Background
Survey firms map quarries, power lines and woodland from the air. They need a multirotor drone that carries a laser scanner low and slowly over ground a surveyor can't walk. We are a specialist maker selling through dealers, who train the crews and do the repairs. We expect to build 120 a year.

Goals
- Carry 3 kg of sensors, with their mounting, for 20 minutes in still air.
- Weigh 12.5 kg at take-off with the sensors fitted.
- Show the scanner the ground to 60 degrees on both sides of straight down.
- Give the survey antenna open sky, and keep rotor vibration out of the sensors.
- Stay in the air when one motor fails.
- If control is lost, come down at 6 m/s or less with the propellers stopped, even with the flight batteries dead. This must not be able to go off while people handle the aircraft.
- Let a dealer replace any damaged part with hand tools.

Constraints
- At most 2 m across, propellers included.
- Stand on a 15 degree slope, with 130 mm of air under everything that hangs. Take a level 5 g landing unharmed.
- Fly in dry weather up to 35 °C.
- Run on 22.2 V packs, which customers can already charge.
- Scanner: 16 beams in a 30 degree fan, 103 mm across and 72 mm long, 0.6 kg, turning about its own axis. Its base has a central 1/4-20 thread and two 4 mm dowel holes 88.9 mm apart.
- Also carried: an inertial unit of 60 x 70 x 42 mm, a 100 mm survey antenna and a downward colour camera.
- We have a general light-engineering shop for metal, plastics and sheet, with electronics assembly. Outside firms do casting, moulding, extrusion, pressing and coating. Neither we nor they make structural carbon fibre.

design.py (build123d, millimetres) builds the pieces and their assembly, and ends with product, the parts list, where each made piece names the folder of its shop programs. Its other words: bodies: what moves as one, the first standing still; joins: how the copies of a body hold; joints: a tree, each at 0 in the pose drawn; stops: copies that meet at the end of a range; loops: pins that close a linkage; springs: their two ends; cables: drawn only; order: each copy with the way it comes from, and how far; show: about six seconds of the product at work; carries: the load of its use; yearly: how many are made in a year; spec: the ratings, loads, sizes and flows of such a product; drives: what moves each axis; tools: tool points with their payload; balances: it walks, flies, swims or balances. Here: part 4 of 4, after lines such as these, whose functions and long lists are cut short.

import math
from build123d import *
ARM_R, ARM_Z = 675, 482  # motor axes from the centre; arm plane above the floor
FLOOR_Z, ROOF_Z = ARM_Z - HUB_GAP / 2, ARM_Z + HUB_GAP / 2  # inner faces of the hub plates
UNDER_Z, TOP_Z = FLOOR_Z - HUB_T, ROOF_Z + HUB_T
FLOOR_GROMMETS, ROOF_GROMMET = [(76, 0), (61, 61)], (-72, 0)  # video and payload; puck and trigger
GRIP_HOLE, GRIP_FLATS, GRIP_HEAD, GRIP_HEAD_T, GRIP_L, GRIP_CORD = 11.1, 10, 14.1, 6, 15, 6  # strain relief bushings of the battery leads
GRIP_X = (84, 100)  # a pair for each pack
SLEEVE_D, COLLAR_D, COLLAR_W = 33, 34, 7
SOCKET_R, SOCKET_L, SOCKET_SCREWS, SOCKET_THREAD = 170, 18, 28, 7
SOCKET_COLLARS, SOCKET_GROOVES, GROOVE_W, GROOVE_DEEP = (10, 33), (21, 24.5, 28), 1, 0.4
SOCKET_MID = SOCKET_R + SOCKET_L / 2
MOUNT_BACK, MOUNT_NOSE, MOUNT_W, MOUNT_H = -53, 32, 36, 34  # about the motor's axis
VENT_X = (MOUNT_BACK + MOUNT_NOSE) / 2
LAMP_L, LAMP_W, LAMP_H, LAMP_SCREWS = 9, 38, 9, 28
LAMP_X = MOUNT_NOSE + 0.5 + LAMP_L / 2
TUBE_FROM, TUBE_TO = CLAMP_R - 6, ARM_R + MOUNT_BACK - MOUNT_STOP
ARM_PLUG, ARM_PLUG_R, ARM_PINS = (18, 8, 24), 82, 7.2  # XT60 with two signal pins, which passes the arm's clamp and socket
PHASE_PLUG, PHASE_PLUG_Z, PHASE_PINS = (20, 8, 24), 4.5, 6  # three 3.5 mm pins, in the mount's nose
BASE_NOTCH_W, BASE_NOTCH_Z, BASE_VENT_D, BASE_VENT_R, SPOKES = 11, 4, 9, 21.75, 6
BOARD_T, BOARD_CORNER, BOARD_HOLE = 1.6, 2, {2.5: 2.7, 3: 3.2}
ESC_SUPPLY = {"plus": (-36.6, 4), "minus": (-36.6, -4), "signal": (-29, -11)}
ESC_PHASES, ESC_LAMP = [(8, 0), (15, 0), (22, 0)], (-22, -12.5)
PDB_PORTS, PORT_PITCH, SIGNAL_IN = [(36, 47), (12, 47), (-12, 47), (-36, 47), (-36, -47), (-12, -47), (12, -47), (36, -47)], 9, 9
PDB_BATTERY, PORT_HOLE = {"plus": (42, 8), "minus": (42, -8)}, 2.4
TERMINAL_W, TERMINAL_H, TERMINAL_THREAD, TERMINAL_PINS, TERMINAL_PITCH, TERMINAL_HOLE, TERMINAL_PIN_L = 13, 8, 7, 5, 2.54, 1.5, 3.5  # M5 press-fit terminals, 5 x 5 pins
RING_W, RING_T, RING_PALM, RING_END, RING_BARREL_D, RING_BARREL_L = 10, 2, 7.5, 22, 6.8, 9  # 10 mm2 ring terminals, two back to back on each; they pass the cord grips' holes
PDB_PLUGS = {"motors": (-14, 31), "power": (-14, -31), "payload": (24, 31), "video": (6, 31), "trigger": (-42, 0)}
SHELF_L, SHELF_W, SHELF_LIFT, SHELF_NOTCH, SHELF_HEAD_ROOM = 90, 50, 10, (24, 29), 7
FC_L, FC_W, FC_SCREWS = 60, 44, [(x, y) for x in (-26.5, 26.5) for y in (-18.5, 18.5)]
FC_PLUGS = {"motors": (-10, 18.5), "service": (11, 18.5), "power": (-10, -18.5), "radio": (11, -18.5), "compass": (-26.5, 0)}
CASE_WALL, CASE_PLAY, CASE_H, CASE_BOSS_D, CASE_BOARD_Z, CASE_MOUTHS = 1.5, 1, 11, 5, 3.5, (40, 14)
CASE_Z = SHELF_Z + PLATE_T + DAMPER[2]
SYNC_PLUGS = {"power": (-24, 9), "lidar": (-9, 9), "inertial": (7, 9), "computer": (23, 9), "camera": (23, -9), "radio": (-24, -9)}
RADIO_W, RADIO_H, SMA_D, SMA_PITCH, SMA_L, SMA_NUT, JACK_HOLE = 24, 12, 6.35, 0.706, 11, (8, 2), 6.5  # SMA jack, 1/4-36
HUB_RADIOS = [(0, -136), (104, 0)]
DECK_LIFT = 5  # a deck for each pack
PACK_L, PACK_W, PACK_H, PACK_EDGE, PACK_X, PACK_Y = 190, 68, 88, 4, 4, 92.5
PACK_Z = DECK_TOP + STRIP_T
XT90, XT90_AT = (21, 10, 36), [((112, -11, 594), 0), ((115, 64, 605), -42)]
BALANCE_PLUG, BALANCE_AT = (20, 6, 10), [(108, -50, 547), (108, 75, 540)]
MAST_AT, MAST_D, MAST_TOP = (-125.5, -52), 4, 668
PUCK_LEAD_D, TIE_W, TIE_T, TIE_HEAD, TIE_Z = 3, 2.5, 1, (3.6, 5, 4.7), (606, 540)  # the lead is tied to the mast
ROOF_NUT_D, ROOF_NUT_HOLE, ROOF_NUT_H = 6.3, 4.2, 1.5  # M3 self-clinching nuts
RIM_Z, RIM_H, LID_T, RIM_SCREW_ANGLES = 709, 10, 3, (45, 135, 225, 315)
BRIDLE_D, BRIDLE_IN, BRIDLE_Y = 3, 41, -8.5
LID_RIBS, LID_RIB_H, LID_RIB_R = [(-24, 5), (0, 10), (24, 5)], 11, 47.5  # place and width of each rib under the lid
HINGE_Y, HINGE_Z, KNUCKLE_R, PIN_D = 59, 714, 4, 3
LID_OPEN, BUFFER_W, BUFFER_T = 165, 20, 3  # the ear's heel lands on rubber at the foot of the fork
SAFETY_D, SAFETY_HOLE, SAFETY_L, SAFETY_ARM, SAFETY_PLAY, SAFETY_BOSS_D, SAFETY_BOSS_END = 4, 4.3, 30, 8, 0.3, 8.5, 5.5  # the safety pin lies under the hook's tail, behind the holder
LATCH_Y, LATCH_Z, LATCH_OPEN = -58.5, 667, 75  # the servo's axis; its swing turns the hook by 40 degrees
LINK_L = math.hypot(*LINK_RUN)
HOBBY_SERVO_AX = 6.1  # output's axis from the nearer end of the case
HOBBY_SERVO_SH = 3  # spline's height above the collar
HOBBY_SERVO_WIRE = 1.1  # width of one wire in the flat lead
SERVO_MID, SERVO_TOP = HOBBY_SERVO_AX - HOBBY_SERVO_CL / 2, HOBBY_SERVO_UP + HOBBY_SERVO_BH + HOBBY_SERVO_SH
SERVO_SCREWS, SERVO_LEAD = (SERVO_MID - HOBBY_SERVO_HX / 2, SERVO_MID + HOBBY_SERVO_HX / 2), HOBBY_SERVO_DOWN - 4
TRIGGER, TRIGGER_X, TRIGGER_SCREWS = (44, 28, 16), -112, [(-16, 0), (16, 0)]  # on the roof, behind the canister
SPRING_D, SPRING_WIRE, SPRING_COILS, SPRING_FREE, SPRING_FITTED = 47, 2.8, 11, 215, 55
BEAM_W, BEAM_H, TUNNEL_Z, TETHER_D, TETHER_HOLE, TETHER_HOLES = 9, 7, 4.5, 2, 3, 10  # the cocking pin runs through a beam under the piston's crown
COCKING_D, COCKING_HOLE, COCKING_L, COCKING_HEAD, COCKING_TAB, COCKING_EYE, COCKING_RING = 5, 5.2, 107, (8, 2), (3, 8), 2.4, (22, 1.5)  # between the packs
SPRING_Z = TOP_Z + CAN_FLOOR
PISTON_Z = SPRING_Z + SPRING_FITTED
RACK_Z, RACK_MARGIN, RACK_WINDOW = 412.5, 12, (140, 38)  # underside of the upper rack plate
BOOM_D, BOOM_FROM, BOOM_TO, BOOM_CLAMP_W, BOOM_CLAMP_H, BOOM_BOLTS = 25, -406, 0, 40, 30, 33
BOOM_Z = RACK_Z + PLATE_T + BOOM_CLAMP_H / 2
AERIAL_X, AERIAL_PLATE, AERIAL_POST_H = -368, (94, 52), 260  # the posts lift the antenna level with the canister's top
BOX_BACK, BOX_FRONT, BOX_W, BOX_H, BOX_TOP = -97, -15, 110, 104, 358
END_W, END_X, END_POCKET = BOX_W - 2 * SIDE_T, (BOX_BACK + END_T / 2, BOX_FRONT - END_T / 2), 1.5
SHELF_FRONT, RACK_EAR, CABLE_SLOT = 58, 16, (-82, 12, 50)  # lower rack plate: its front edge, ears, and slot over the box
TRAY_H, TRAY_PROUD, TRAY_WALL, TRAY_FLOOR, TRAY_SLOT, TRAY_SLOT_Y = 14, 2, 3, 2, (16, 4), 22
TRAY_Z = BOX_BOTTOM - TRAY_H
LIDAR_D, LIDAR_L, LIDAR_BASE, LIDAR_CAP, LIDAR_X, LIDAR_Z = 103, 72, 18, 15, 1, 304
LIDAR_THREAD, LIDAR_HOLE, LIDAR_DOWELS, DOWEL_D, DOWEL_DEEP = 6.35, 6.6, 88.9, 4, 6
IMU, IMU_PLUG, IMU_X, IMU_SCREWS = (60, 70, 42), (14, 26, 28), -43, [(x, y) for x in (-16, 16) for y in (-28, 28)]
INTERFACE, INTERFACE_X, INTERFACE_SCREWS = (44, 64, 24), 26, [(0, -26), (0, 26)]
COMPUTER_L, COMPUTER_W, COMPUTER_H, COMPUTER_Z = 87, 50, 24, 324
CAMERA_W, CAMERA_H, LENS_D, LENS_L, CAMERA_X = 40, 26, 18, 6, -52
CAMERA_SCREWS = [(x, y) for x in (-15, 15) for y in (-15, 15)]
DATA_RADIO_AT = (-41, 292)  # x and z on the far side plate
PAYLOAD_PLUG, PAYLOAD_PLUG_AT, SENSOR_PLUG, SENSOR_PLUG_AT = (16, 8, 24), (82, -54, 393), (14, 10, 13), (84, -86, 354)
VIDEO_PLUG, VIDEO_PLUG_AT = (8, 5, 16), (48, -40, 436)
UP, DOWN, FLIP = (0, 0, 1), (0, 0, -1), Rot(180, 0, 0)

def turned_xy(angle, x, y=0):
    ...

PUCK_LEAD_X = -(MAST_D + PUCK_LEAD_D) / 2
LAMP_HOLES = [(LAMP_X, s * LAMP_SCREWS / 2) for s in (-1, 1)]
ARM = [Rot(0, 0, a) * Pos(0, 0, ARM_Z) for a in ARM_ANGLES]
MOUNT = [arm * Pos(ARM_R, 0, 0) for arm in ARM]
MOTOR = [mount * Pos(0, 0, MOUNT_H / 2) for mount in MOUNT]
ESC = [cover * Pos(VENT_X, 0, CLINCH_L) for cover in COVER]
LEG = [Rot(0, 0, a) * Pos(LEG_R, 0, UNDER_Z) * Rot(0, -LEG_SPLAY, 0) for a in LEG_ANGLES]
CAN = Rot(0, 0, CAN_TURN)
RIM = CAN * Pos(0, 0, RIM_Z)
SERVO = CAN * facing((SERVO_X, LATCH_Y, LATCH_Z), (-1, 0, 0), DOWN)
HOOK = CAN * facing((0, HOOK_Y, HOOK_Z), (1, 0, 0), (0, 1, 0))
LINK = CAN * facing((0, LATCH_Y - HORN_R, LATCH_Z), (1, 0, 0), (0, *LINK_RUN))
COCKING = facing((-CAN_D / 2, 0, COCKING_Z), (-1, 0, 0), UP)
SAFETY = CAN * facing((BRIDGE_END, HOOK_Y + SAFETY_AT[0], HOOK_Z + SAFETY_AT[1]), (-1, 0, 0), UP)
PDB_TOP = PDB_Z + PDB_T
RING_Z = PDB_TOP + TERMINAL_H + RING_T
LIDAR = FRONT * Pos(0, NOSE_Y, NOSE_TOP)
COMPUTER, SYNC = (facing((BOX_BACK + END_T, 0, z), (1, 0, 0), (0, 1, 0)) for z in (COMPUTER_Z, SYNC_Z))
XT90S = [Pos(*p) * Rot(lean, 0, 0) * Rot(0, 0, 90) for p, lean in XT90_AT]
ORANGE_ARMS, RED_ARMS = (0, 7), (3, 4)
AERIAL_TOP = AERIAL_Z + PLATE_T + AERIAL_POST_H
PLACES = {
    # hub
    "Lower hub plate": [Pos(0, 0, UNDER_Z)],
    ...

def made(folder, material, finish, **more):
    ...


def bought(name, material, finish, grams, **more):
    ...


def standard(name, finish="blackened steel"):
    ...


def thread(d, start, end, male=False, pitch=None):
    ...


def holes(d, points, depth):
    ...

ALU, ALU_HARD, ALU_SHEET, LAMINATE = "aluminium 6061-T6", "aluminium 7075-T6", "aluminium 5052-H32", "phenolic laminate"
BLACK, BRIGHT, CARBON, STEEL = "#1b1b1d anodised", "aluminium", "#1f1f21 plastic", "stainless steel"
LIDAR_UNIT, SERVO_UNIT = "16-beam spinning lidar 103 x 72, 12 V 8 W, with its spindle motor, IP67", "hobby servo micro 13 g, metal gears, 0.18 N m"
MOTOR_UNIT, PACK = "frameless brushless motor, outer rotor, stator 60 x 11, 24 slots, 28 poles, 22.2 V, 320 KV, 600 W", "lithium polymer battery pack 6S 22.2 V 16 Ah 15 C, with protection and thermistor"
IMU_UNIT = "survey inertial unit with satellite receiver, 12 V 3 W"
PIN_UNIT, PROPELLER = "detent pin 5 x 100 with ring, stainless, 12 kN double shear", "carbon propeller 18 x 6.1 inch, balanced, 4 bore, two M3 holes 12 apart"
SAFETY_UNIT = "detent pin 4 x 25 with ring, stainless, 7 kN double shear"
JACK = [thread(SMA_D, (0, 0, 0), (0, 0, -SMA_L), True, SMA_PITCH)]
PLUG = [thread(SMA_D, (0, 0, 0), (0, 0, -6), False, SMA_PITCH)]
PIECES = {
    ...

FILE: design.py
    "Speed controller": made("speed_controller", "FR4", "green"),
    "Motor base": made("motor_base", ALU, BLACK),
    "Bearing spacer": made("bearing_spacer", "stainless steel 303", STEEL),
    "Motor shaft": made("motor_shaft", "stainless steel 420", STEEL),
    "Bell cap": made("bell_cap", ALU, BLACK),
    "Bell ring": made("bell_ring", "mild steel S235", "black paint"),
    "Propeller plate": made("propeller_plate", ALU_SHEET, BLACK),
    "Bare leg bracket": made("leg_bracket", ALU, BRIGHT),
    "Black leg bracket": made("leg_bracket", ALU, BLACK),
    "Leg block": made("leg_block", ALU, BLACK),
    "Leg tube": made("leg_tube", ALU, "#29292b anodised"),
    "Foot socket": made("foot_socket", ALU, BLACK),
    "Foot": made("foot", "foam", "#a8262a rubber"),
    "Foot tube": made("foot_tube", ALU, BLACK),
    "Battery deck": made("battery_deck", LAMINATE, CARBON),
    "Grip strip": made("grip_strip", "rubber", "black rubber"),
    "Pack stop": made("pack_stop", "PA12", "black plastic"),
    "Mast base": made("mast_base", ALU, BLACK),
    "Mast": made("mast", ALU_HARD, BLACK),
    "Puck cup": made("puck_cup", ALU, BLACK),
    "Canister base": made("canister_base", ALU, BLACK),
    "Canister tube": made("canister_tube", LAMINATE, "#303236 plastic"),
    "Canister sleeve": made("canister_sleeve", LAMINATE, "#2a2a2c plastic"),
    "Canister rim": made("canister_rim", ALU, "#77746f anodised"),
    "Lid buffer": made("lid_buffer", "rubber", "black rubber"),
    "Canister lid": made("canister_lid", "PA12", "#55534f plastic"),
    "Ejector spring": made("ejector_spring", "stainless steel 304", STEEL),
    "Piston": made("piston", "PA12", "white plastic"),
    "Servo holder": made("servo_holder", "PA12", "#333133 plastic"),
    "Latch hook": made("latch_hook", ALU_HARD, "#55534f anodised"),
    "Latch link": made("latch_link", "stainless steel 304", STEEL, set=True),
    "Hanger bar": made("hanger_bar", ALU, BRIGHT),
    "Hanger post": made("hanger_post", ALU, BRIGHT),
    "Upper rack plate": made("upper_rack_plate", ALU, BLACK),
    "Rack post": made("rack_post", ALU, BRIGHT),
    "Lower rack plate": made("lower_rack_plate", LAMINATE, CARBON),
    "Boom": made("boom", ALU, "#3d3a36 anodised"),
    "Boom clamp": made("boom_clamp", ALU, BLACK),
    "Antenna plate": made("antenna_plate", LAMINATE, CARBON),
    "Antenna post": made("antenna_post", ALU, BRIGHT),
    "Box back": made("box_back", ALU, BRIGHT),
    "Lidar bracket": made("lidar_bracket", ALU, BRIGHT),
    "Box side": made("box_side", ALU, BRIGHT),
    "Radio side": made("radio_side", ALU, BRIGHT),
    "Camera tray": made("camera_tray", ALU, BRIGHT),
    "Tether eye": made("tether_eye", ALU_SHEET, BRIGHT),
    "Synchroniser": made("synchroniser", "FR4", "green"),

    "Stator": bought(MOTOR_UNIT, "electrical steel", "dark green paint", 104.5),
    "Windings": bought(MOTOR_UNIT, "copper", "copper", 48),
    "Magnet ring": bought(MOTOR_UNIT, "neodymium", "nickel", 28),
    "Clockwise propeller": bought(f"{PROPELLER}, clockwise", "carbon laminate", "#26221f plastic", 34),
    "Anticlockwise propeller": bought(f"{PROPELLER}, anticlockwise", "carbon laminate", "#26221f plastic", 34),
    "Thermal pad": bought("thermal gap filler, two-part silicone, 3 W/mK, cured in place", "silicone", "grey rubber", 3.8),
    "Bearing outer ring": standard("BEARING 695", STEEL),
    "Bearing inner ring": standard("BEARING 695", STEEL),
    "Circlip": bought("shaft circlip DIN 471 5 x 0.6, groove 4.8 x 0.7", "spring steel", "blackened spring steel", 0.09, flexible=True),
    "Arm lamp": bought("LED position lamp bar 24 V 1 W", "polycarbonate", "#4a4744 plastic", 4, threads=holes(2.5, [(0, y) for _, y in LAMP_HOLES], 6)),
    "Orange band": bought("orange marker tape 52 wide", "PVC", "#e8921e plastic", 2, flexible=True),
    "Red band": bought("red marker tape 52 wide", "PVC", "#c0202c plastic", 2, flexible=True),
    "Control radio": bought("control and telemetry radio module 868 MHz, 5 V 1 W, SMA jack", "aluminium", "black paint", 14, threads=JACK),
    "Video transmitter": bought("video transmitter module 5.8 GHz, composite input, 12 V 2 W, SMA jack", "aluminium", "black paint", 14, threads=JACK),
    "Data radio": bought("data radio module 2.4 GHz, 5 V 1 W, SMA jack", "aluminium", "black paint", 14, threads=JACK),
    "Jack nut": bought("SMA bulkhead nut 1/4-36", "brass", "brass", 0.4, threads=[thread(SMA_D, (0, 0, 0), (0, 0, SMA_NUT[1]), False, SMA_PITCH)]),
    "Control whip": bought("hinged whip antenna 868 MHz, SMA plug", "TPE", "black plastic", 18, threads=PLUG),
    "Data whip": bought("hinged whip antenna 2.4 GHz, SMA plug", "TPE", "black plastic", 18, threads=PLUG),
    "Mushroom antenna": bought("mushroom antenna 5.8 GHz, SMA plug", "ABS", "#a39a8e plastic", 16, threads=PLUG),
    "Silver battery": bought(PACK, "lithium pouch cells", "#d6d6d2 plastic", 1800),
    "Black battery": bought(PACK, "lithium pouch cells", "#1c1e22 plastic", 1800),
    "Battery strap": bought("hook-and-loop battery strap 24 x 400", "nylon webbing", "#2b2826 fabric", 8, flexible=True),
    "Battery plug": bought("XT90 anti-spark plug and socket, mated, 90 A, 120 A for 30 s", "PA6", "#e0a81e plastic", 15),
    "Battery terminal": bought("press-fit power terminal M5, 13 x 13, 25 pins, 250 A", "brass, tinned", "tin", 11, threads=[thread(5, (0, 0, TERMINAL_H), (0, 0, TERMINAL_H - TERMINAL_THREAD))]),
    "Ring terminal": bought("bare ring terminal 10 mm2, M5", "copper, tinned", "tin", 3.6),
    "Arm plug": bought("XT60 plug and socket with two signal pins, mated, 30 A", "PA6", "#e0a81e plastic", 8),
    "Phase plug": bought("three-pole plug and socket with 3.5 mm pins, keyed, mated, 30 A", "PA6", "black plastic", 8),
    "Balance plug": bought("JST XH balance plug, 7 ways", "PA6", "white plastic", 1),
    "Satellite puck": bought("satellite receiver and compass puck 56 mm, 5 V 0.3 W", "ABS", "black plastic", 33),
    "Canopy": bought("packed parachute canopy, 7 m2, for 16 kg, with a four-leg bridle of 3 mm UHMWPE, 9 kN", "nylon fabric", "orange fabric", 330),  # 16 kg with a full rack sink at 5.5 m/s
    "Parachute trigger": bought("parachute trigger module with its own protected cell, fall and tilt sensor, pulse input to unlock and to fire, lock at rest, motor cut-off output and delayed 5 V servo output, 0.2 W", "ABS", "black plastic", 30,
                                threads=holes(3, TRIGGER_SCREWS, 7)),
    "Cocking pin": bought(PIN_UNIT, "stainless steel 304", STEEL, 18),
    "Cocking ring": bought(PIN_UNIT, "stainless steel 304", STEEL, 0.9),
    "Safety pin": bought(SAFETY_UNIT, "stainless steel 304", STEEL, 4.5),
    "Safety ring": bought(SAFETY_UNIT, "stainless steel 304", STEEL, 0.9),
    "Servo horn": bought("aluminium servo horn, 21 teeth, 10 mm arm", "aluminium", BRIGHT, 0.4),
    "Servo case": bought(SERVO_UNIT, "pa6, glass-filled", "black plastic", 12.7),
    "Servo output": bought(SERVO_UNIT, "brass", "brass", 0.69, threads=[thread(2, (0, 0, SERVO_TOP), (0, 0, SERVO_TOP - HOBBY_SERVO_SH - 1))]),
    "Survey antenna": bought("survey satellite antenna 100 mm, 5 V 0.2 W, TNC jack", "ASA", "white plastic", 130),
    "Lidar base": bought(LIDAR_UNIT, "aluminium", "#b9b7b0 anodised", 200, threads=[thread(LIDAR_THREAD, (0, 0, 0), (0, 0, 8), False, 1.27)]),
    "Lidar window": bought(LIDAR_UNIT, "polycarbonate", "#10241c plastic", 45),
    "Lidar cap": bought(LIDAR_UNIT, "aluminium", "#9a9a9a anodised", 85),
    "Lidar head": bought(LIDAR_UNIT, "aluminium", "black paint", 260),
    "Lidar screw": bought("socket cap screw 1/4-20 x 3/8", "stainless steel", STEEL, 5, threads=[thread(LIDAR_THREAD, (0, 0, 0), (0, 0, -9.5), True, 1.27)]),
    "Inertial unit": bought(IMU_UNIT, "aluminium", "#c9c4ba anodised", 210, threads=holes(3, IMU_SCREWS, 7)),
    "Inertial plug": bought(IMU_UNIT, "ABS", "#c4c6cc plastic", 12),
    "Lidar interface": bought("lidar interface box 12 V 1 W, with fuse", "ABS", "black plastic", 55, threads=holes(3, INTERFACE_SCREWS, 7)),
    "Computer": bought("embedded computer module 87 x 50 on its carrier, with heat spreader plate and composite video output, 12 V 10 W", "aluminium", "black anodised", 135),
    "Computer pad": bought("thermal pad 70 x 46 x 0.5, 3 W/mK, adhesive on one side", "silicone", "grey rubber", 4),
    "Camera": bought("colour camera 40 x 40 with lens and trigger input, 5 V 2 W", "aluminium", "black anodised", 60, threads=holes(3, CAMERA_SCREWS, 7)),
    "Isolator": bought("hollow silicone vibration bush 15 x 8, bore 7, for a 12 hole, 8 N/mm", "silicone", "#5a4034 rubber", 0.6),
    "Arm bush": bought("rubber cable grommet plug for a 30 x 1 tube, 22 hole", "rubber EPDM", "black rubber", 2),
    "Cord grip": bought("strain relief bushing, hole 11.1 x 10, panel 2, round cord 6", "pa6", "black plastic", 1.17),
    "Grommet": bought("rubber grommet for a 20 mm hole, 20 x 15, 2 mm panel", "rubber", "black rubber", 1.99, flexible=True),
    "Lead tie": bought("cable tie 2.5 x 100, nylon, 80 N", "pa66", "black plastic", 0.3, flexible=True),
    "Boom bush": bought("rubber cable grommet plug for a 25 x 1 tube, 8 hole", "rubber EPDM", "black rubber", 2),
    "Payload plug": bought("XT60 plug and socket, mated, 30 A", "PA6", "#c8701e plastic", 7),
    "Sensor plug": bought("pluggable terminal pair, 3 ways", "PA6", "#3f8f6a plastic", 3),
    "Video plug": bought("latching plug and socket, mated, 2 ways", "PA6", "black plastic", 1),

    "Board spacer": bought("aluminium round spacer M3 x 5, plain, outside 6", "aluminium", BRIGHT, 0.27),
    "Shelf spacer": bought("aluminium round spacer M3 x 10, threaded, outside 6", "aluminium", BRIGHT, 0.61, threads=holes(3, [(0, 0)], SHELF_LIFT)),
    "Deck spacer": bought("aluminium round spacer M3 x 5, threaded, outside 6", "aluminium", BRIGHT, 0.3, threads=holes(3, [(0, 0)], DECK_LIFT)),  # it locks the deck screw as a stud
    "Cross washer": bought("large washer ISO7093 M3, 9 x 0.8", "stainless steel", STEEL, 0.35),
    "Isolator washer": bought("penny washer M4, 15 x 1.2", "stainless steel", STEEL, 1.5),
    "Canister nut": bought("self-clinching nut M3 with knurled collar, hardened stainless, for sheet to 90 HRB, hole 4.2", "stainless steel", STEEL, 0.4, threads=[thread(3, (0, 0, -ROOF_NUT_H), (0, 0, ROOF_NUT_H))]),
    "Controller standoff": standard("STANDOFF M2.5x4", "zinc steel"),
    "Latch roller": standard("BEARING 683", STEEL),
    "Hinge pin": bought("slotted spring pin ISO 8752 3 x 35, heavy duty, 6.32 kN", "spring steel", "oiled spring steel", 1.16, flexible=True),
    "Hook pin": standard("ISO2338 3x20", STEEL),
    "Hook pin screw": standard("TAPPING 3.9x9.5"),
    "Terminal cover screw": standard("TAPPING 2.2x9.5"),
    "Lidar dowel": standard("ISO2338 4x10", STEEL),
    "Case screw": standard("TAPPING 2.2x9.5"),
    "Servo screw": standard("TAPPING 2x8"),
    "Holder screw": standard("TAPPING 2.9x9.5"),
    **{name: standard("ISO10511 M3") for name in ("Cross nut", "Foot nut", "Deck nut", "Roller nut", "Boom nut")},
    **{name: standard(f"ISO4762 {size}") for name, size in {
        "Stack screw": "M3x14", "Socket pinch screw": "M2.5x10", "Mount pinch screw": "M2.5x10", "Locating screw": "M2.5x4", "Clamp bolt": "M3x30", "Cross bolt": "M3x45", "Foot bolt": "M3x40",
        "Controller screw": "M2.5x5", "Motor screw": "M3x8", "Leg pinch screw": "M3x10", "Horn screw": "M2x4", "Boom bolt": "M3x40", "Board screw": "M2.5x6", "Block screw": "M4x16",
        "Computer screw": "M2.5x12"}.items()},
    **{name: standard(f"ISO7380 {size}") for name, size in {
        "Lower hub screw": "M3x8", "Upper hub screw": "M3x8", "Cover screw": "M2.5x6", "Shelf screw": "M3x6", "Lamp screw": "M2.5x6", "Propeller screw": "M3x12", "Bracket screw": "M4x10",
        "Deck screw": "M3x16", "Mast screw": "M4x8", "Canister screw": "M3x8", "Bar screw": "M3x8", "Hanger screw": "M4x20", "Isolator screw": "M4x8",
        "Rack screw": "M4x10", "Antenna screw": "M3x8", "Box screw": "M3x8", "Sensor screw": "M3x8", "Roller screw": "M3x16", "Block top screw": "M4x10", "Rim screw": "M2.5x3", "Trigger screw": "M3x8"}.items()},
    **{name: standard(f"ISO7380 {size}", STEEL) for name, size in {"Side screw": "M3x8", "Tray screw": "M3x20", "Eye screw": "M3x6", "Camera screw": "M3x6", "Terminal screw": "M5x10"}.items()},
}


def share(name, k=0, parts=1):
    """The copies of a piece that belong to the k-th of so many like units."""
    each_has = len(PLACES[name]) // parts
    return [f"{name}-{k * each_has + i + 1}" for i in range(each_has)]


def numbered(name, first, last):
    return [f"{name}-{i}" for i in range(first, last + 1)]


def xyz(v):
    return [round(c, 4) for c in v]


def way_in(frame, way):
    return xyz((frame * Pos(*way)).position - frame.position)


def put(copies, way=UP, travel=25):
    """A step of the order; way is in the first copy's own frame."""
    copies = share(copies) if isinstance(copies, str) else copies
    name, _, number = copies[0].rpartition("-")
    return {"put": copies, "from": way_in(PLACES[name][int(number) - 1], way), "travel": travel}


def put_group(name, way, travel):
    return {"put": [f"@{name}"], "from": list(way), "travel": travel}


def group(name, first, *steps):
    return {"group": name, "steps": [{"put": [first]}, *steps]}


def propeller_of(k):
    return f"{'Anticlockwise' if k % 2 else 'Clockwise'} propeller-{k // 2 + 1}"


def bracket_of(k):
    return f"Black leg bracket-{k}" if k else "Bare leg bracket-1"


def bands_of(k):
    return [c for name, arms in (("Orange band", ORANGE_ARMS), ("Red band", RED_ARMS)) if k in arms for c in share(name, arms.index(k), 2)]


def arm_steps(k):
    n, of = k + 1, lambda name: share(name, k, 8)
    rings, spacers = list(zip(of("Bearing outer ring"), of("Bearing inner ring"))), of("Bearing spacer")
    return [
        group(f"bell {n}", f"Bell cap-{n}", put(of("Bell ring"), DOWN, 10), put(of("Magnet ring"), DOWN), put(of("Motor shaft"), UP, 45), put(spacers[1:], DOWN, 35)),
        # A sleeve through the empty lower seat backs the upper bearing's inner ring while the shaft goes in. The lower bearing follows under a flat sleeve
        # that bears on both its rings, with the base's rim in a collet and the shaft's head on an anvil, so that no force goes through the balls.
        group(f"motor {n}", f"Motor base-{n}", put(list(rings[1]), UP, 8), put(of("Stator") + of("Windings")), put_group(f"bell {n}", UP, 35), put(list(rings[0]), DOWN, 12),
              put(spacers[:1], DOWN, 8), put(of("Circlip"), DOWN, 6)),
        group(f"cover {n}", f"Mount cover-{n}", put(of("Controller standoff"), DOWN), {"put": of("Thermal pad"), "in_place": "poured"}, put(of("Speed controller")), put(of("Controller screw")),
              put(of("Arm lamp")), put(of("Lamp screw"))),
        group(f"arm {n}", f"Motor mount-{n}", put_group(f"motor {n}", UP, 20), put(of("Motor screw"), UP, 45), put(of("Phase plug")), put_group(f"cover {n}", DOWN, 20), put(of("Cover screw")),
              put(of("Arm tube"), (-1, 0, 0), 45), put(of("Arm bush")), put(of("Locating screw")), put(of("Mount pinch screw")), *[{"put": [band], "in_place": "wound"} for band in bands_of(k)])]


def arm_fitting(k):
    of = lambda name: share(name, k, 8)
    return [put_group(f"arm {k + 1}", way_in(ARM[k], (1, 0, 0)), 140), put(of("Cross washer")), put(of("Cross bolt"), UP, 50), put(of("Cross nut")), put(of("Socket pinch screw")),
            put(of("Clamp bolt"), UP, 35), put(of("Arm plug"), (0, 1, 0))]


def leg_steps(k):
    n, of = k + 1, lambda name: share(name, k, 3)
    return [group(f"leg {n}", f"Foot socket-{n}", put(of("Foot"), DOWN, 35), put(of("Foot tube"), UP, 140), put(of("Leg tube")), put(of("Foot bolt"), UP, 45), put(of("Foot nut"))),
            put_group(f"leg {n}", way_in(LEG[k], DOWN), 50), put(of("Leg pinch screw"))]


ORDER = [
    *[step for k in range(8) for step in arm_steps(k)],
    group("controller", "Controller case-1", put("Flight controller"), put("Controller lid"), put("Case screw")),
    group("power board", "Distribution board-1", put("Battery terminal")),
    group("roof", "Upper hub plate-1", put("Canister nut"), put(["Grommet-3"]), put("Deck screw"), put("Deck spacer"), put("Mast base"), put("Mast screw"), put("Parachute trigger"), put("Trigger screw")),
    group("lid", "Canister lid-1", {"put": ["Latch roller-1"], "from": list(DOWN), "travel": 12}, put("Roller screw"), put("Roller nut")),
    group("latch", "Servo holder-1", put(["Servo case-1", "Servo output-1"], (0, 1, 0)), put("Servo screw"), put("Latch hook", (-1, 0, 0)), put("Hook pin", DOWN, 35), put("Hook pin screw"),
          put("Servo horn"), put("Horn screw"), put("Latch link", DOWN, 15)),
    # the cocking pin holds the spring only while the canopy is packed; on the ground the safety pin then blocks the hook, and is the one that goes out and in for each flight
    group("canister", "Canister base-1", put("Canister tube"), put("Canister sleeve", UP, 95), put("Canister rim"), put("Lid buffer"), *[put([screw]) for screw in share("Rim screw")],
          put("Ejector spring", UP, 220), put("Piston", UP, 210), put(["Cocking pin-1", "Cocking ring-1"], UP, COCKING_L + 5), put("Canopy", UP, 160),
          put_group("lid", UP, 25), put("Hinge pin", UP, 40), put_group("latch", way_in(CAN, (0, -1, 0)), 25), put("Holder screw"), put(["Safety pin-1", "Safety ring-1"], UP, SAFETY_L + 5)),
    group("back", "Box back-1", put("Computer pad"), put("Computer"), put("Computer screw"), put("Synchroniser"), put("Board screw")),
    group("radio side", "Radio side-1", put("Data radio"), put(["Jack nut-3"])),
    group("tray", "Camera tray-1", put("Camera"), put("Camera screw"), put("Tether eye"), put("Eye screw")),
    group("sensor deck", "Lower rack plate-1", put(["Inertial unit-1", "Inertial plug-1"]), put("Lidar interface"), put("Sensor screw"), put("Rack post"), put(share("Rack screw", 0, 2))),
    group("boom", "Boom-1", *[put([f"Boom clamp-{n}"], (1, 0, 0), 420) for n in (3, 4, 1, 2)], *[put([bush]) for bush in share("Boom bush")], put("Upper rack plate", DOWN),
          put(share("Boom bolt", 0, 2), UP, 45), put(share("Boom nut", 0, 2)), put(share("Isolator", 0, 2), DOWN), put("Antenna plate"),
          put(share("Boom bolt", 1, 2), UP, 45), put(share("Boom nut", 1, 2)), put("Antenna post"), put(share("Antenna screw", 0, 2)), put("Survey antenna"), put(share("Antenna screw", 1, 2))),
    group("payload", "Lidar bracket-1", put("Lidar dowel"), put(["Lidar base-1", "Lidar window-1", "Lidar cap-1", "Lidar head-1"]), put("Lidar screw", UP, 35),
          put("Box side"), put_group("back", (-1, 0, 0), 40), put(share("Side screw", 0, 2)), put_group("radio side", (0, 1, 0), 25), put(share("Side screw", 1, 2)),
          put_group("tray", DOWN, 30), put("Tray screw"), put_group("sensor deck", UP, 20), put("Box screw", UP, 60), put_group("boom", UP, 25), put(share("Rack screw", 1, 2)), put("Data whip", DOWN)),
    {"put": ["Lower hub plate-1"]},
    put(numbered("Grommet", 1, 2)), put("Floor liner"), put("Hub standoff"), put("Arm socket"), put("Root clamp"), put("Lower hub screw"),
    *[{"put": [bracket_of(k)], "from": list(DOWN), "travel": 25} for k in range(3)], put("Bracket screw", UP, 50), put("Leg block"), put("Block screw", UP, 55),
    put("Hanger bar", DOWN), put("Bar screw"), put("Hanger post", DOWN), put("Hanger screw"),
    put("Control radio"), put("Video transmitter"), put(numbered("Jack nut", 1, 2)),
    put("Board spacer"), put_group("power board", UP, 25), put("Shelf spacer"), put("Stack screw"), put("Terminal housing"), put("Controller shelf"), put("Shelf screw"),
    put("Damping pad"), put_group("controller", UP, 25),
    *[step for k in range(8) for step in arm_fitting(k)],
    put_group("roof", UP, 25), put("Upper hub screw"), put("Block top screw"),
    # the battery leads go down through the roof, rings first, and are screwed on through the hatch, as the leads of puck and trigger are plugged in
    put(share("Ring terminal", 0, 2), DOWN, 35), put(share("Ring terminal", 1, 2), UP, 35), put("Terminal screw", UP, 35), put("Terminal cover"), put("Terminal cover screw"), put("Cord grip"),
    put("Battery deck"), put("Grip strip"), put("Pack stop"), put("Deck nut"), put("Mast"), put("Puck cup"), put("Satellite puck"), {"put": share("Lead tie"), "in_place": "tied"},
    *[step for k in range(3) for step in leg_steps(k)],
    put_group("payload", DOWN, 290), put(share("Isolator", 1, 2), DOWN, 10), put("Isolator washer", UP, 10), put("Isolator screw", UP, 15), put("Control whip", DOWN), put("Mushroom antenna", DOWN, 12),
    put_group("canister", UP, 25), put("Canister screw"),
    *[{"put": [pack], "path": [[0, 0, 10], [0, s * 120, 0]]} for pack, s in (("Silver battery-1", -1), ("Black battery-1", 1))], *[{"put": [c], "in_place": "threaded"} for c in share("Battery strap")],
    *[put([c], (0, -1, 0)) for c in share("Battery plug")], put("Balance plug", (0, -1, 0)), put("Payload plug", (0, 1, 0)), put("Sensor plug", DOWN), put("Video plug", (-1, 0, 0)),
    put("Clockwise propeller"), put("Anticlockwise propeller"), put("Propeller plate"), put("Propeller screw"),
]

TURNING = ("Bell cap", "Bell ring", "Magnet ring", "Motor shaft", "Bearing inner ring", "Bearing spacer", "Circlip", "Propeller plate", "Propeller screw")
BODIES = {
    "frame": ["Lower hub plate-1"],
    **{f"rotor {k + 1}": [propeller_of(k), *[c for name in TURNING for c in share(name, k, 8)]] for k in range(8)},
    "lidar head": ["Lidar head-1"],
    "horn": ["Servo output-1", "Servo horn-1", "Horn screw-1"],
    "link": ["Latch link-1"],
    "hook": ["Latch hook-1"],
    "cocking pin": ["Cocking pin-1", "Cocking ring-1"],
    "safety pin": ["Safety pin-1", "Safety ring-1"],
    "lid": ["Canister lid-1", "Latch roller-1", "Roller screw-1", "Roller nut-1"],
    "ejector": ["Piston-1", "Canopy-1"],
}


def arm_joins(k):
    n, of = k + 1, lambda name: share(name, k, 8)
    return [
        [f"Bell ring-{n}", f"Bell cap-{n}", "press"], [f"Bell ring-{n}", f"Bell cap-{n}", "glue"], [f"Magnet ring-{n}", f"Bell ring-{n}", "glue"], [f"Stator-{n}", f"Motor base-{n}", "glue"],
        [f"Motor shaft-{n}", f"Bell cap-{n}", "press"], *[[ring, f"Motor base-{n}", "press"] for ring in of("Bearing outer ring")],
        *[[ring, f"Motor shaft-{n}", "press"] for ring in of("Bearing inner ring")],  # a push fit, located by the circlip and by spacers ground to suit
        *[[standoff, f"Mount cover-{n}", "press"] for standoff in of("Controller standoff")], [f"Arm bush-{n}", f"Arm tube-{n}", "press"],
        *[[f"Arm tube-{n}", f"{grip}-{n}", "clamp"] for grip in ("Root clamp", "Arm socket", "Motor mount")], *[[band, f"Arm tube-{n}", "glue"] for band in bands_of(k)]]

# Every screw in metal that has no lock nut goes in with medium threadlocker, which is not listed as a join
JOINS = [
    *[join for k in range(8) for join in arm_joins(k)],
    *[[f"Leg tube-{k + 1}", bracket_of(k), "clamp"] for k in range(3)], *[[f"{core}-{n}", f"Foot socket-{n}", "glue"] for n in (1, 2, 3) for core in ("Foot tube", "Leg tube")],
    *[[f"Foot-{n}", f"{core}-{n}", "press"] for n in (1, 2, 3) for core in ("Foot socket", "Foot tube")],
    *[[pad, other, "glue"] for pad in share("Damping pad") for other in ("Controller shelf-1", "Controller case-1")],
    *[["Boom-1", clamp, "clamp"] for clamp in share("Boom clamp")], *[[bush, "Boom-1", "press"] for bush in share("Boom bush")],
    *[[strap, pack, "tie"] for k, pack in enumerate(("Silver battery-1", "Black battery-1")) for strap in share("Battery strap", k, 2)],
    *[[strip, deck, "glue"] for k, deck in enumerate(share("Battery deck")) for strip in share("Grip strip", k, 2)],
    *[[strap, deck, "tie"] for k, deck in enumerate(share("Battery deck")) for strap in share("Battery strap", k, 2)],  # hook and loop, drawn tight through a buckle
    *[[grip, "Upper hub plate-1", "snap"] for grip in share("Cord grip")], *[[nut, "Upper hub plate-1", "press"] for nut in share("Canister nut")],
    *[[terminal, "Distribution board-1", "press"] for terminal in share("Battery terminal")],
    *[[grommet, plate, "snap"] for grommet, plate in zip(share("Grommet"), ("Lower hub plate-1", "Lower hub plate-1", "Upper hub plate-1"))],
    ["Floor liner-1", "Lower hub plate-1", "glue"], ["Computer pad-1", "Box back-1", "glue"], *[[tie, "Mast-1", "tie"] for tie in share("Lead tie")],
    ["Mast-1", "Mast base-1", "glue"], ["Mast-1", "Puck cup-1", "glue"], ["Satellite puck-1", "Puck cup-1", "glue"],  # the puck sits on foam tape
    ["Canister tube-1", "Canister base-1", "glue"], ["Canister sleeve-1", "Canister tube-1", "glue"], ["Canister rim-1", "Canister tube-1", "glue"],
    ["Lid buffer-1", "Canister rim-1", "glue"], ["Hinge pin-1", "Canister rim-1", "press"],
    ["Canopy-1", "Piston-1", "rests"],
    *[[dowel, "Lidar bracket-1", "press"] for dowel in share("Lidar dowel")],  # m6 in H7, a light tap, and shut in by the lidar
]

CAN_X = way_in(CAN, (1, 0, 0))
ARMED = {"safety pin": SAFETY_L + 5}
JOINTS = [
    *[{"name": f"rotor {k + 1}", "type": "hinge", "on": "frame", "moves": f"rotor {k + 1}", "at": xyz(MOTOR[k].position), "axis": list(UP)} for k in range(8)],
    {"name": "lidar", "type": "hinge", "on": "frame", "moves": "lidar head", "at": xyz(LIDAR.position), "axis": [1, 0, 0]},
    {"name": "latch", "type": "hinge", "on": "frame", "moves": "horn", "at": xyz(SERVO.position), "axis": CAN_X, "range": [0, LATCH_OPEN], "after": ARMED},
    {"name": "link", "type": "hinge", "on": "horn", "moves": "link", "at": xyz(LINK.position), "axis": CAN_X},
    {"name": "hook", "type": "hinge", "on": "frame", "moves": "hook", "at": xyz(HOOK.position), "axis": CAN_X},
    {"name": "cocking pin", "type": "slide", "on": "frame", "moves": "cocking pin", "at": xyz(COCKING.position), "axis": [-1, 0, 0], "range": [0, COCKING_L + 5], "loose": True},
    {"name": "safety pin", "type": "slide", "on": "frame", "moves": "safety pin", "at": xyz(SAFETY.position), "axis": [-c for c in CAN_X], "range": [0, SAFETY_L + 5], "loose": True},
    {"name": "lid", "type": "hinge", "on": "frame", "moves": "lid", "at": xyz((CAN * Pos(0, HINGE_Y, HINGE_Z)).position), "axis": [-c for c in CAN_X], "range": [0, LID_OPEN],
     "after": {**ARMED, "latch": LATCH_OPEN}, "holds_by": ["Latch hook-1", "Latch roller-1"]},
    {"name": "eject", "type": "slide", "on": "frame", "moves": "ejector", "at": [0, 0, PISTON_Z], "axis": list(UP), "range": [0, SPRING_FREE - SPRING_FITTED],
     "after": {"cocking pin": COCKING_L + 5, **ARMED, "latch": LATCH_OPEN, "lid": LID_OPEN}, "comes_out": True},  # the canopy leaves at 5.5 m/s; a tether keeps piston and spring
]

# An 18 x 6.1 propeller hovers this aircraft, 15.2 kg with its harness, with 18.6 N at 4,580 rpm and 0.41 N m, and gives 31 N at 6,000 rpm and 0.69 N m: 1.7 times the weight on all eight.
# 320 rpm a volt is 0.03 N m an ampere, so the motor takes 14 A at 15.8 V in hover and 24 A at 21.6 V, 525 of its 600 W, at the peak. Its controller's setting gives the sense of turning.
# The lidar's spindle is sealed in, and its torques are estimates. The hook needs 0.11 N m and 0.02 on its pin, which the link halves: 0.06 N m at the servo.
DRIVES = [
    *[{"joint": f"rotor {n}", "by": [f"Stator-{n}", f"Magnet ring-{n}"], "rated": 0.62, "peak": 0.7, "speed": 36000, "brake": False} for n in range(1, 9)],
    {"joint": "lidar", "by": ["Lidar base-1", "Lidar head-1"], "rated": 0.02, "peak": 0.04, "speed": 3600, "brake": False},
    {"joint": "latch", "by": ["Servo case-1", "Servo output-1"], "rated": 0.06, "peak": 0.18, "speed": 600, "brake": False},
]

RED, DARK, GREY = "#c4282a rubber", "black rubber", "#4a4a4a rubber"


def at(frame, *point):
    return (frame * Pos(*point)).position


def cable(d, finish, *points, leaves=None, arrives=None, ends_on="frame"):
    """A cable from the frame; at each point it runs between the ways to its neighbours."""
    points = [Vector(*p) for p in points]
    ways = [(b - a).normalized() for a, b in zip(points, points[1:])]
    ways = [Vector(*(leaves or ways[0])), *[(a + b).normalized() for a, b in zip(ways, ways[1:])], Vector(*(arrives or ways[-1]))]
    return {"d": d, "finish": finish, "through": [[ends_on if p is points[-1] else "frame", xyz(p), xyz(w)] for p, w in zip(points, ways)]}


FC_PLUG_Z = CASE_Z + CASE_BOARD_Z + BOARD_T + 2


def arm_cables(k):
    (x, y), arm, esc, mount = PDB_PORTS[k], ARM[k], ESC[k], MOUNT[k]
    out, outward, inward = math.copysign(1, y), way_in(arm, (1, 0, 0)), way_in(arm, (-1, 0, 0))
    inner, outer = ARM_PLUG_R - ARM_PLUG[2] / 2, ARM_PLUG_R + ARM_PLUG[2] / 2
    runs = [(3.5, RED, (x - out * PORT_PITCH / 2, y), "plus", (ARM_PINS / 2, 0)), (3.5, DARK, (x + out * PORT_PITCH / 2, y), "minus", (-ARM_PINS / 2, 0)),
            (1.6, "white rubber", (x, y - out * SIGNAL_IN), "signal", (-ARM_PINS, -2))]
    cables = []
    for d, finish, pad, name, lane in runs:
        near = at(arm, inner - 6, *lane)
        over_board = [at(esc, ESC_SUPPLY[name][0] - 5, -7.5, 8)] * (name == "signal")
        cables += [cable(d, finish, (*pad, PDB_TOP), ((pad[0] + near.X) / 2, (pad[1] + near.Y) / 2, ARM_Z + 1), near, at(arm, inner, *lane), leaves=UP),
                   cable(d, finish, at(arm, outer, *lane), *[at(arm, r, lane[0], lane[1] - 5) for r in (SOCKET_MID - 30, SOCKET_MID + 30)], at(arm, TUBE_TO - 20, *lane), at(arm, TUBE_TO - 2, *lane), *over_board, at(esc, *ESC_SUPPLY[name], BOARD_T), arrives=DOWN)]
    exit_z = MOUNT_H / 2 + BASE_NOTCH_Z + 1.9  # on the floor of the notch, clear of the bell
    for s, pad in zip((1, -1, 0), ESC_PHASES):
        pin, back = (s * PHASE_PINS, PHASE_PLUG_Z), MOUNT_NOSE - PHASE_PLUG[2]
        cables += [cable(3, DARK, at(mount, 23, s * 3.3, exit_z + 1.6), at(mount, 31, s * 3.3, exit_z), at(mount, 39, s * 3.3, exit_z - 0.3), at(mount, 51, s * 4, exit_z / 2), at(mount, 42, s * 4, 3),
                         at(mount, MOUNT_NOSE, *pin), leaves=outward, arrives=inward),
                   cable(3, DARK, at(mount, back, *pin), at(mount, min(VENT_X + pad[0], back - 6), s * PHASE_PINS, -2), at(esc, *pad, BOARD_T), leaves=inward, arrives=DOWN)]
    return [*cables, cable(1.2, RED, at(mount, LAMP_X - LAMP_L / 2, -8, -12), at(mount, 22, -8, -9), at(mount, -10, -13, -8), at(esc, *ESC_LAMP, BOARD_T + 0.6))]


def battery_cables():
    front, (left, right) = PACK_X + PACK_L / 2, XT90S
    cables, head = [], TOP_Z + GRIP_HEAD_T
    for finish, s, name in ((RED, -1, "plus"), (DARK, 1, "minus")):
        x, y = PDB_BATTERY[name]
        cables += [cable(GRIP_CORD, finish, (front, -80 + 3 * s, 585), (106, -83 + 4 * s, 612), (110, -62 + 2 * s, 633 - 3 * s), at(left, -5 * s, 0, XT90[2] - 4 * s), at(left, -5 * s, 0, XT90[2] / 2), arrives=DOWN),
                   cable(GRIP_CORD, finish, (front, 116 - 4 * s, 585), (106, 142 + 4 * s, 622), (110, 134, 649 - 4 * s), at(right, -5 * s, 0, 46), at(right, -5 * s, 0, XT90[2] / 2))]
        for plug, grip, z in ((left, GRIP_X[0], RING_Z + RING_BARREL_D / 2), (right, GRIP_X[1], RING_Z - RING_BARREL_D / 2)):
            cables.append(cable(GRIP_CORD, finish, at(plug, -5 * s, 0, -XT90[2] / 2), at(plug, -5 * s, 0, -XT90[2] / 2 - 22), (grip + 4, y, 533), *[(grip, y, high) for high in (head + 5, head, head - GRIP_L)],
                                (x + RING_END, y, z), arrives=(-1, 0, 0)))
    for x, y, z in BALANCE_AT:
        cables.append(cable(4, "#5a2626 rubber", (front, math.copysign(72, y), PACK_Z + 12), (x, y + math.copysign(8, y), z - 14), (x, y, z - BALANCE_PLUG[2] / 2), leaves=(1, 0, 0), arrives=UP))
    return cables


def on_pdb(name):
    return (*PDB_PLUGS[name], PDB_TOP + 4)


def on_controller(name, out=0):
    x, y = FC_PLUGS[name]
    return (x, math.copysign(FC_W / 2 + out, y), FC_PLUG_Z) if y else (-FC_L / 2 - out, 0, FC_PLUG_Z)


def on_sync(name, out=0):
    return at(SYNC, *SYNC_PLUGS[name], BOARD_T + 4 + out)


def bridle(finish, side, lane, arm, *way):
    """A leg from the canopy through a notch of the lid, hitched round an arm socket between its collars; then its knot and the knot's tail."""
    y, lie, r = BRIDLE_Y + lane * BRIDLE_D, RIM_H + BRIDLE_D / 2 + 0.3, (SLEEVE_D + BRIDLE_D) / 2 + 0.2
    between = SOCKET_R + SOCKET_L + (sum(SOCKET_COLLARS) + COLLAR_W) / 2
    notch = [at(RIM, side * x, y, z) for x, z in ((BRIDLE_IN + 1.6, RIM_H - LID_RIB_H), (44, RIM_H - 1), (47.5, lie), (52.5, lie), (57, RIM_H - 4))]
    knot, under = at(ARM[arm], between - 4, -r, 1.8 * r), at(ARM[arm], between - 3, -r, 1.4 * r)
    hitch = [at(ARM[arm], between - 2 + k / 2, *turned_xy(180 + 45 * k, r)) for k in range(9)]
    return [cable(BRIDLE_D, finish, *notch, *way, knot, *hitch, leaves=UP, arrives=DOWN), cable(2 * BRIDLE_D, finish, knot, under),
            cable(BRIDLE_D, finish, under, at(ARM[arm], between - 12, -r / 3, 1.3 * r), at(ARM[arm], between - 22, r / 2, 1.2 * r))]


def flat_lead(cores, *points, **ends):
    """Pulse, plus, minus and, as a fourth, the motor cut-off, side by side."""
    finishes = ("#b0702a rubber", RED, "#4a3222 rubber", "white rubber")[:cores]
    return [cable(HOBBY_SERVO_WIRE, finish, *[Vector(*p) + Vector(0, (k - (cores - 1) / 2) * HOBBY_SERVO_WIRE, 0) for p in points], **ends) for k, finish in enumerate(finishes)]


def through(grommet, *heights, y=0):
    return [(grommet[0], grommet[1] + y, z) for z in heights]


def round_canister(angle, z, r=54):
    return (*turned_xy(angle, r), z)


TRIGGER_FACE = TRIGGER_X + TRIGGER[0] / 2
SERVO_WAY = [at(SERVO, HOBBY_SERVO_AX, 0, -SERVO_LEAD), at(SERVO, 15, 0, -SERVO_LEAD), at(CAN, 40, -42, 646), at(CAN, 53, -18, 638), at(CAN, 52, -16, 612),
             *[round_canister(-65 - 20 * k, 585 - 12 * k) for k in range(6)], (-72, 2, 520), (TRIGGER_FACE, 6, TOP_Z + 13)]
ALONG_MAST = [(MAST_AT[0] + PUCK_LEAD_X, MAST_AT[1], z + s * TIE_W) for z in TIE_Z for s in (1, -1)]
TETHER_WAY = [(*turned_xy(90 * k, 12), SPRING_Z + 8 + 3 * k) for k in range(12)]  # coiled in the spring; taut just past the spring's free length

# Rails
#   22.2 V, 86 A hover and 195 A peak: two protected packs in parallel -> XT90 plugs, which are the isolator, 98 A each at the peak -> 8 AWG leads in cord grips -> M5 terminals and planes of the
#     distribution board, 12 oz each way, which warm by some 25 C at the peak -> a 30 A blade fuse in a holder for each arm, so that one short leaves seven rotors running -> arm plugs -> 14 AWG pairs in the arms -> eight speed controllers
#   5 V A and 5 V B, 2 A each: fused step-down converters on that board -> diodes -> flight controller and motor cut-off (either feeds them). Ahead of the diodes, each by a resettable fuse:
#     A -> puck; B -> control radio, and the parachute trigger's charger. A short on any of these leads trips its own fuse, and leaves the other rail standing meanwhile
#   5 V, 1 A: the parachute trigger's own cell -> latch servo
#   12 V, 3 A, fused on both sides: step-down converter on that board -> XT60 -> lidar interface -> lidar and synchroniser -> inertial unit and computer; also the video transmitter;
#     the green terminal pair takes a second feed from the XT60 to the inertial unit's plug
#   5 V, 1 A: converter on the synchroniser -> camera and data radio
# Loads and signals
#   each motor: three phase leads and a plug from its speed controller, which reads the winding voltage (no encoder, no brake); each lamp: a pair from the same board
#   each speed controller: two-way DShot and ground from the flight controller, by the 10-way lead, the cut-off and signal port of the distribution board, and the arm plug;
#     by its shunt it limits the motor to 24 A, and reports its current, from which the flight controller counts the charge used
#   latch servo: supply and pulse from the parachute trigger, which fires when it falls or tumbles, or on the flight controller's pulse, which comes by the same 10-way lead
#   trigger's lock: another pulse on that core opens it 3 m up; it shuts once the trigger has lain still for 5 s, and never because a pulse is missing
#   motor cut-off: on firing, the trigger first raises the fourth core of its lead, which opens a bus switch in all eight DShot lines, whatever the flight controller does. After 50 ms without
#     a frame each speed controller brakes its motor, which stands 0.45 s later at most; the trigger opens the latch 0.5 s after the cut
#   stop: no button; the control radio disarms the flight controller, or has it fire the trigger
#   video: camera -> computer -> composite video by the two-way plug under the hub -> video transmitter
#   lidar: its own cable to the interface, network from there to the computer; survey antenna: coax through the boom to the inertial unit, whose second pulse the synchroniser passes to lidar and camera
# A signal or low-voltage lead of several cores is drawn as one cable
# The hub is open, which flies in dry weather only.
CABLES = [
    *[c for k in range(8) for c in arm_cables(k)],
    *battery_cables(),
    *[cable(1.2, GREY, on_pdb(name), (PDB_PLUGS[name][0], s * 35, FC_PLUG_Z - 8), on_controller(name, 7), on_controller(name), leaves=UP, arrives=(0, -s, 0)) for name, s in (("motors", 1), ("power", -1))],
    cable(2, GREY, (0, HUB_RADIOS[0][1] + RADIO_W / 2, FLOOR_Z + 8), (4, -85, ARM_Z + 2), on_controller("radio", 24), on_controller("radio")),
    cable(2, GREY, (HUB_RADIOS[1][0] - RADIO_W / 2, 6, FLOOR_Z + 8), (78, 19, FLOOR_Z + 5), (58, 26, FLOOR_Z + 10), (36, 28, ARM_Z + 2), (PDB_PLUGS["video"][0] + 5, 29, ARM_Z + 1), on_pdb("video"), arrives=DOWN),
    cable(PUCK_LEAD_D, DARK, (MAST_AT[0] - 20, MAST_AT[1] - 19, MAST_TOP + 6), (MAST_AT[0] - 19, MAST_AT[1] - 18, MAST_TOP - 10), (MAST_AT[0] - 6, MAST_AT[1] - 3, MAST_TOP - 44), *ALONG_MAST,
          (-128, -42, 526), (-108, -24, 523), (-82, -10, 519), *through(ROOF_GROMMET, TOP_Z + 4, ROOF_Z, y=-3), on_controller("compass", 26), on_controller("compass"), arrives=(1, 0, 0)),
    *flat_lead(3, *SERVO_WAY, leaves=DOWN, arrives=(-1, 0, 0)),
    *flat_lead(4, (TRIGGER_FACE, 4, TOP_Z + 7), (-79, 3, TOP_Z + 6), *through(ROOF_GROMMET, ROOF_Z, y=3), (-58, 3, ARM_Z + 2), on_pdb("trigger"), leaves=(1, 0, 0), arrives=DOWN),
    cable(2, GREY, (CABLE_SLOT[0], -21, COMPUTER_Z + COMPUTER_W / 2), (CABLE_SLOT[0] - 3, -21, BOX_TOP + 5), (-84, -34, 392), (-74, -42, RACK_Z), (-50, -44, 419), (10, -44, 421),
          at(PLACES["Video plug"][0], 0, 0, -VIDEO_PLUG[2] / 2), arrives=(1, 0, 0)),
    cable(2, GREY, at(PLACES["Video plug"][0], 0, 0, VIDEO_PLUG[2] / 2), (70, -24, 445), *through(FLOOR_GROMMETS[0], UNDER_Z - 2, FLOOR_Z + 2), (HUB_RADIOS[1][0] - RADIO_W / 2, 0, FLOOR_Z + 6),
          leaves=(1, 0, 0), arrives=(1, 0, 0)),
    cable(4, "#7c1e20 rubber", on_pdb("payload"), (PDB_PLUGS["payload"][0] + 12, 35, ARM_Z + 5), (55, 46, ARM_Z + 1), *through(FLOOR_GROMMETS[1], FLOOR_Z + 4, UNDER_Z - 4), (74, 57, 440), (95, 54, 420), (90, 44, 394),
          (76, 5, 381), (80, -25, 388), (PAYLOAD_PLUG_AT[0], PAYLOAD_PLUG_AT[1] + PAYLOAD_PLUG[2] / 2, PAYLOAD_PLUG_AT[2]), leaves=UP, arrives=(0, -1, 0)),
    cable(4, RED, (PAYLOAD_PLUG_AT[0], PAYLOAD_PLUG_AT[1] - PAYLOAD_PLUG[2] / 2, PAYLOAD_PLUG_AT[2]), (85, -82, 382), (*SENSOR_PLUG_AT[:2], SENSOR_PLUG_AT[2] + SENSOR_PLUG[2] / 2), leaves=(0, -1, 0), arrives=DOWN),
    cable(1.6, "#6b6250 rubber", (*SENSOR_PLUG_AT[:2], SENSOR_PLUG_AT[2] - SENSOR_PLUG[2] / 2), (55, -82, 323), (6, -78, 309), (-48, -70, 330), (-58, -62, 362), (IMU_X - 20, -IMU[1] / 2 - 20, BOX_TOP + 14), leaves=DOWN, arrives=UP),
    cable(3, RED, (PAYLOAD_PLUG_AT[0], PAYLOAD_PLUG_AT[1] - PAYLOAD_PLUG[2] / 2, PAYLOAD_PLUG_AT[2] + 4), (68, -84, 392), (46, -66, 380), (INTERFACE_X + 10, -INTERFACE[1] / 2, 374), leaves=(0, -1, 0), arrives=(0, 1, 0)),
    cable(5, DARK, at(LIDAR, 42, 30, LIDAR_BASE / 2), (12, 66, 356), (15, 56, 376), (18, INTERFACE[1] / 2, 376), arrives=(0, -1, 0)),
    cable(3, DARK, (INTERFACE_X - INTERFACE[0] / 2, 22, 374), (-8, 36, 374), (-30, 44, 374), (-66, 44, 376), (CABLE_SLOT[0], 26, 374), (CABLE_SLOT[0], 16, BOX_TOP), (CABLE_SLOT[0], 15, COMPUTER_Z + COMPUTER_W / 2), arrives=DOWN),
    *[cable(2, GREY, start, *way, (CABLE_SLOT[0] - 1, y, BOX_TOP + 4), (CABLE_SLOT[0] + 8, y, BOX_TOP - 4.5), (-58, y, BOX_TOP - 6), (-54, y, 335), (-55, y, 302), on_sync(name, 14), on_sync(name), arrives=(-1, 0, 0))
      for name, y, start, way in (*[("inertial", y, (IMU_X - IMU[0] / 2, y, 380), [(-82, y, 373)]) for y in (4, 8)],
                                  ("lidar", -8, (INTERFACE_X - 10, -10, 384.5), [(0, -10, 404), (-40, -10, 407), (-76, -9, 404), (-84, -8, 385)]),
                                  ("power", -18, (INTERFACE_X - 10, -18, 384.5), [(0, -18, 404), (-40, -18, 407), (-76, -18, 404), (-84, -18, 385)]))],
    cable(2, GREY, on_sync("computer"), on_sync("computer", 8), (-74, 23, COMPUTER_Z - COMPUTER_W / 2), arrives=UP),
    cable(2, GREY, on_sync("camera"), (-76, 27, 272), (-64, 26, 266), (CAMERA_X - 6, CAMERA_W / 2, 260), leaves=(1, 0, 0)),
    cable(2, GREY, on_sync("radio"), (-70, -20, 275), (-41, 2, 282), (DATA_RADIO_AT[0], END_W / 2 - RADIO_H, DATA_RADIO_AT[1]), leaves=(1, 0, 0), arrives=(0, 1, 0)),
    cable(3, DARK, (CAMERA_X, 0, TRAY_Z + TRAY_FLOOR + CAMERA_H), (CAMERA_X + 2, 8, 290), (-56, 20, 308), at(COMPUTER, 22, -12, COMPUTER_H), leaves=UP, arrives=(-1, 0, 0)),
    cable(3, DARK, (AERIAL_X, 0, AERIAL_TOP - 12), (AERIAL_X - 2, 0, 500), (AERIAL_X - 14, 0, 470), (BOOM_FROM - 6, 0, 462), (BOOM_FROM - 20, 0, 446), (BOOM_FROM - 9, 0, BOOM_Z + 1), (BOOM_FROM + 10, 0, BOOM_Z), (BOOM_FROM + 30, 0, BOOM_Z), (BOOM_TO - 20, 0, BOOM_Z), (BOOM_TO - 4, 0, BOOM_Z), (BOOM_TO + 8, 0, BOOM_Z),
          (28, -18, 428), (22, -36, RACK_Z), (4, -30, 394), (IMU_X + IMU[0] / 2, -26, 392), leaves=DOWN, arrives=(-1, 0, 0)),
    # The bridle's four legs go to every second arm, and lie over or behind the battery leads, so that they rise clear of them. Each is 730 long, with its slack packed in the canister:
    # they meet 700 above the centre of mass, so the aircraft hangs level within a degree.
    *bridle(DARK, 1, -1, 1, at(CAN, 52, -25, 711), at(CAN, 51, -32, 692), at(CAN, 61, -12, 668), (72, 2, 646), (70, 96, 616), (76, 128, 604), (84, 150, 585), (90, 174, 550)),
    *bridle(DARK, -1, 0, 3, at(CAN, -54, -16, 695), at(CAN, -44, -35, 668), at(CAN, -30, -58, 655), at(CAN, -28, -67, 645), at(CAN, -28, -66, 633), at(CAN, -34, -53, 623), at(CAN, -46, -40, 603),
            (-80, 24, 562), (-130, 56, 534), (-172, 88, 526)),
    *bridle("#4a4034 rubber", 1, 0, 5, at(CAN, 55, -15, 696), at(CAN, 56, -11, 660), (42, -84, 624), (28, -131, 600), (-63, -140, 538)),
    *bridle(DARK, 1, 1, 7, at(CAN, 56, -11, 696), at(CAN, 57, -6, 660), (54, -78, 620), (88, -118, 606), (102, -129, 593), (102, -129, 560), (106, -129, 528), (140, -118, 519), (170, -104, 521)),
    cable(TETHER_D, "white fabric", (TETHER_HOLES / 2, 0, SPRING_Z), *TETHER_WAY, (0, -BEAM_W / 2, PISTON_Z - TETHER_HOLE / 2), leaves=UP, arrives=(0, 1, 0), ends_on="ejector"),
]

SPIN = {f"rotor {k + 1}": 1 if k % 2 else -1 for k in range(8)}  # neighbours turn against each other


def turned_by(degrees):
    return {**{name: way * degrees for name, way in SPIN.items()}, "lidar": degrees / 2}


product = {
    "name": "Lidar mapping octocopter",
    "yearly": 120,
    "pieces": PIECES,
    "bodies": BODIES,
    "joins": JOINS,
    "joints": JOINTS,
    "stops": [{"joint": "lid", "at": LID_OPEN, "between": ["Canister lid-1", "Lid buffer-1"]}],
    "loops": [{"between": ["hook", "link"], "at": xyz(at(LINK, LINK_L, 0, 0)), "axis": CAN_X}],
    "springs": [{"copy": "Ejector spring-1", "from": ["frame", [0, 0, SPRING_Z]], "to": ["ejector", [0, 0, PISTON_Z]]}],
    "drives": DRIVES,
    "tools": [{"on": "Upper rack plate-1", "at": [0, 0, RACK_Z], "payload_kg": 3}],  # the rack's whole rating, of which the lidar payload as drawn takes most
    "balances": True,
    "cables": CABLES,
    "order": ORDER,
    "show": [{"move": turned_by(360), "seconds": 1.5}, {"move": turned_by(3240), "seconds": 4.5, "steady": True}],
    "carries": [{"on": ["Upper rack plate-1"], "newtons": 30}],
    "spec": {"grams": 12500, "volts": 22.2, "watts": 1770, "run_hours": 0.33,
             "loads": [{"on": f"Motor mount-{k + 1}", "newtons": 31, "way": list(UP), "at": xyz(MOTOR[k].position)} for k in (0, 3)]},
}
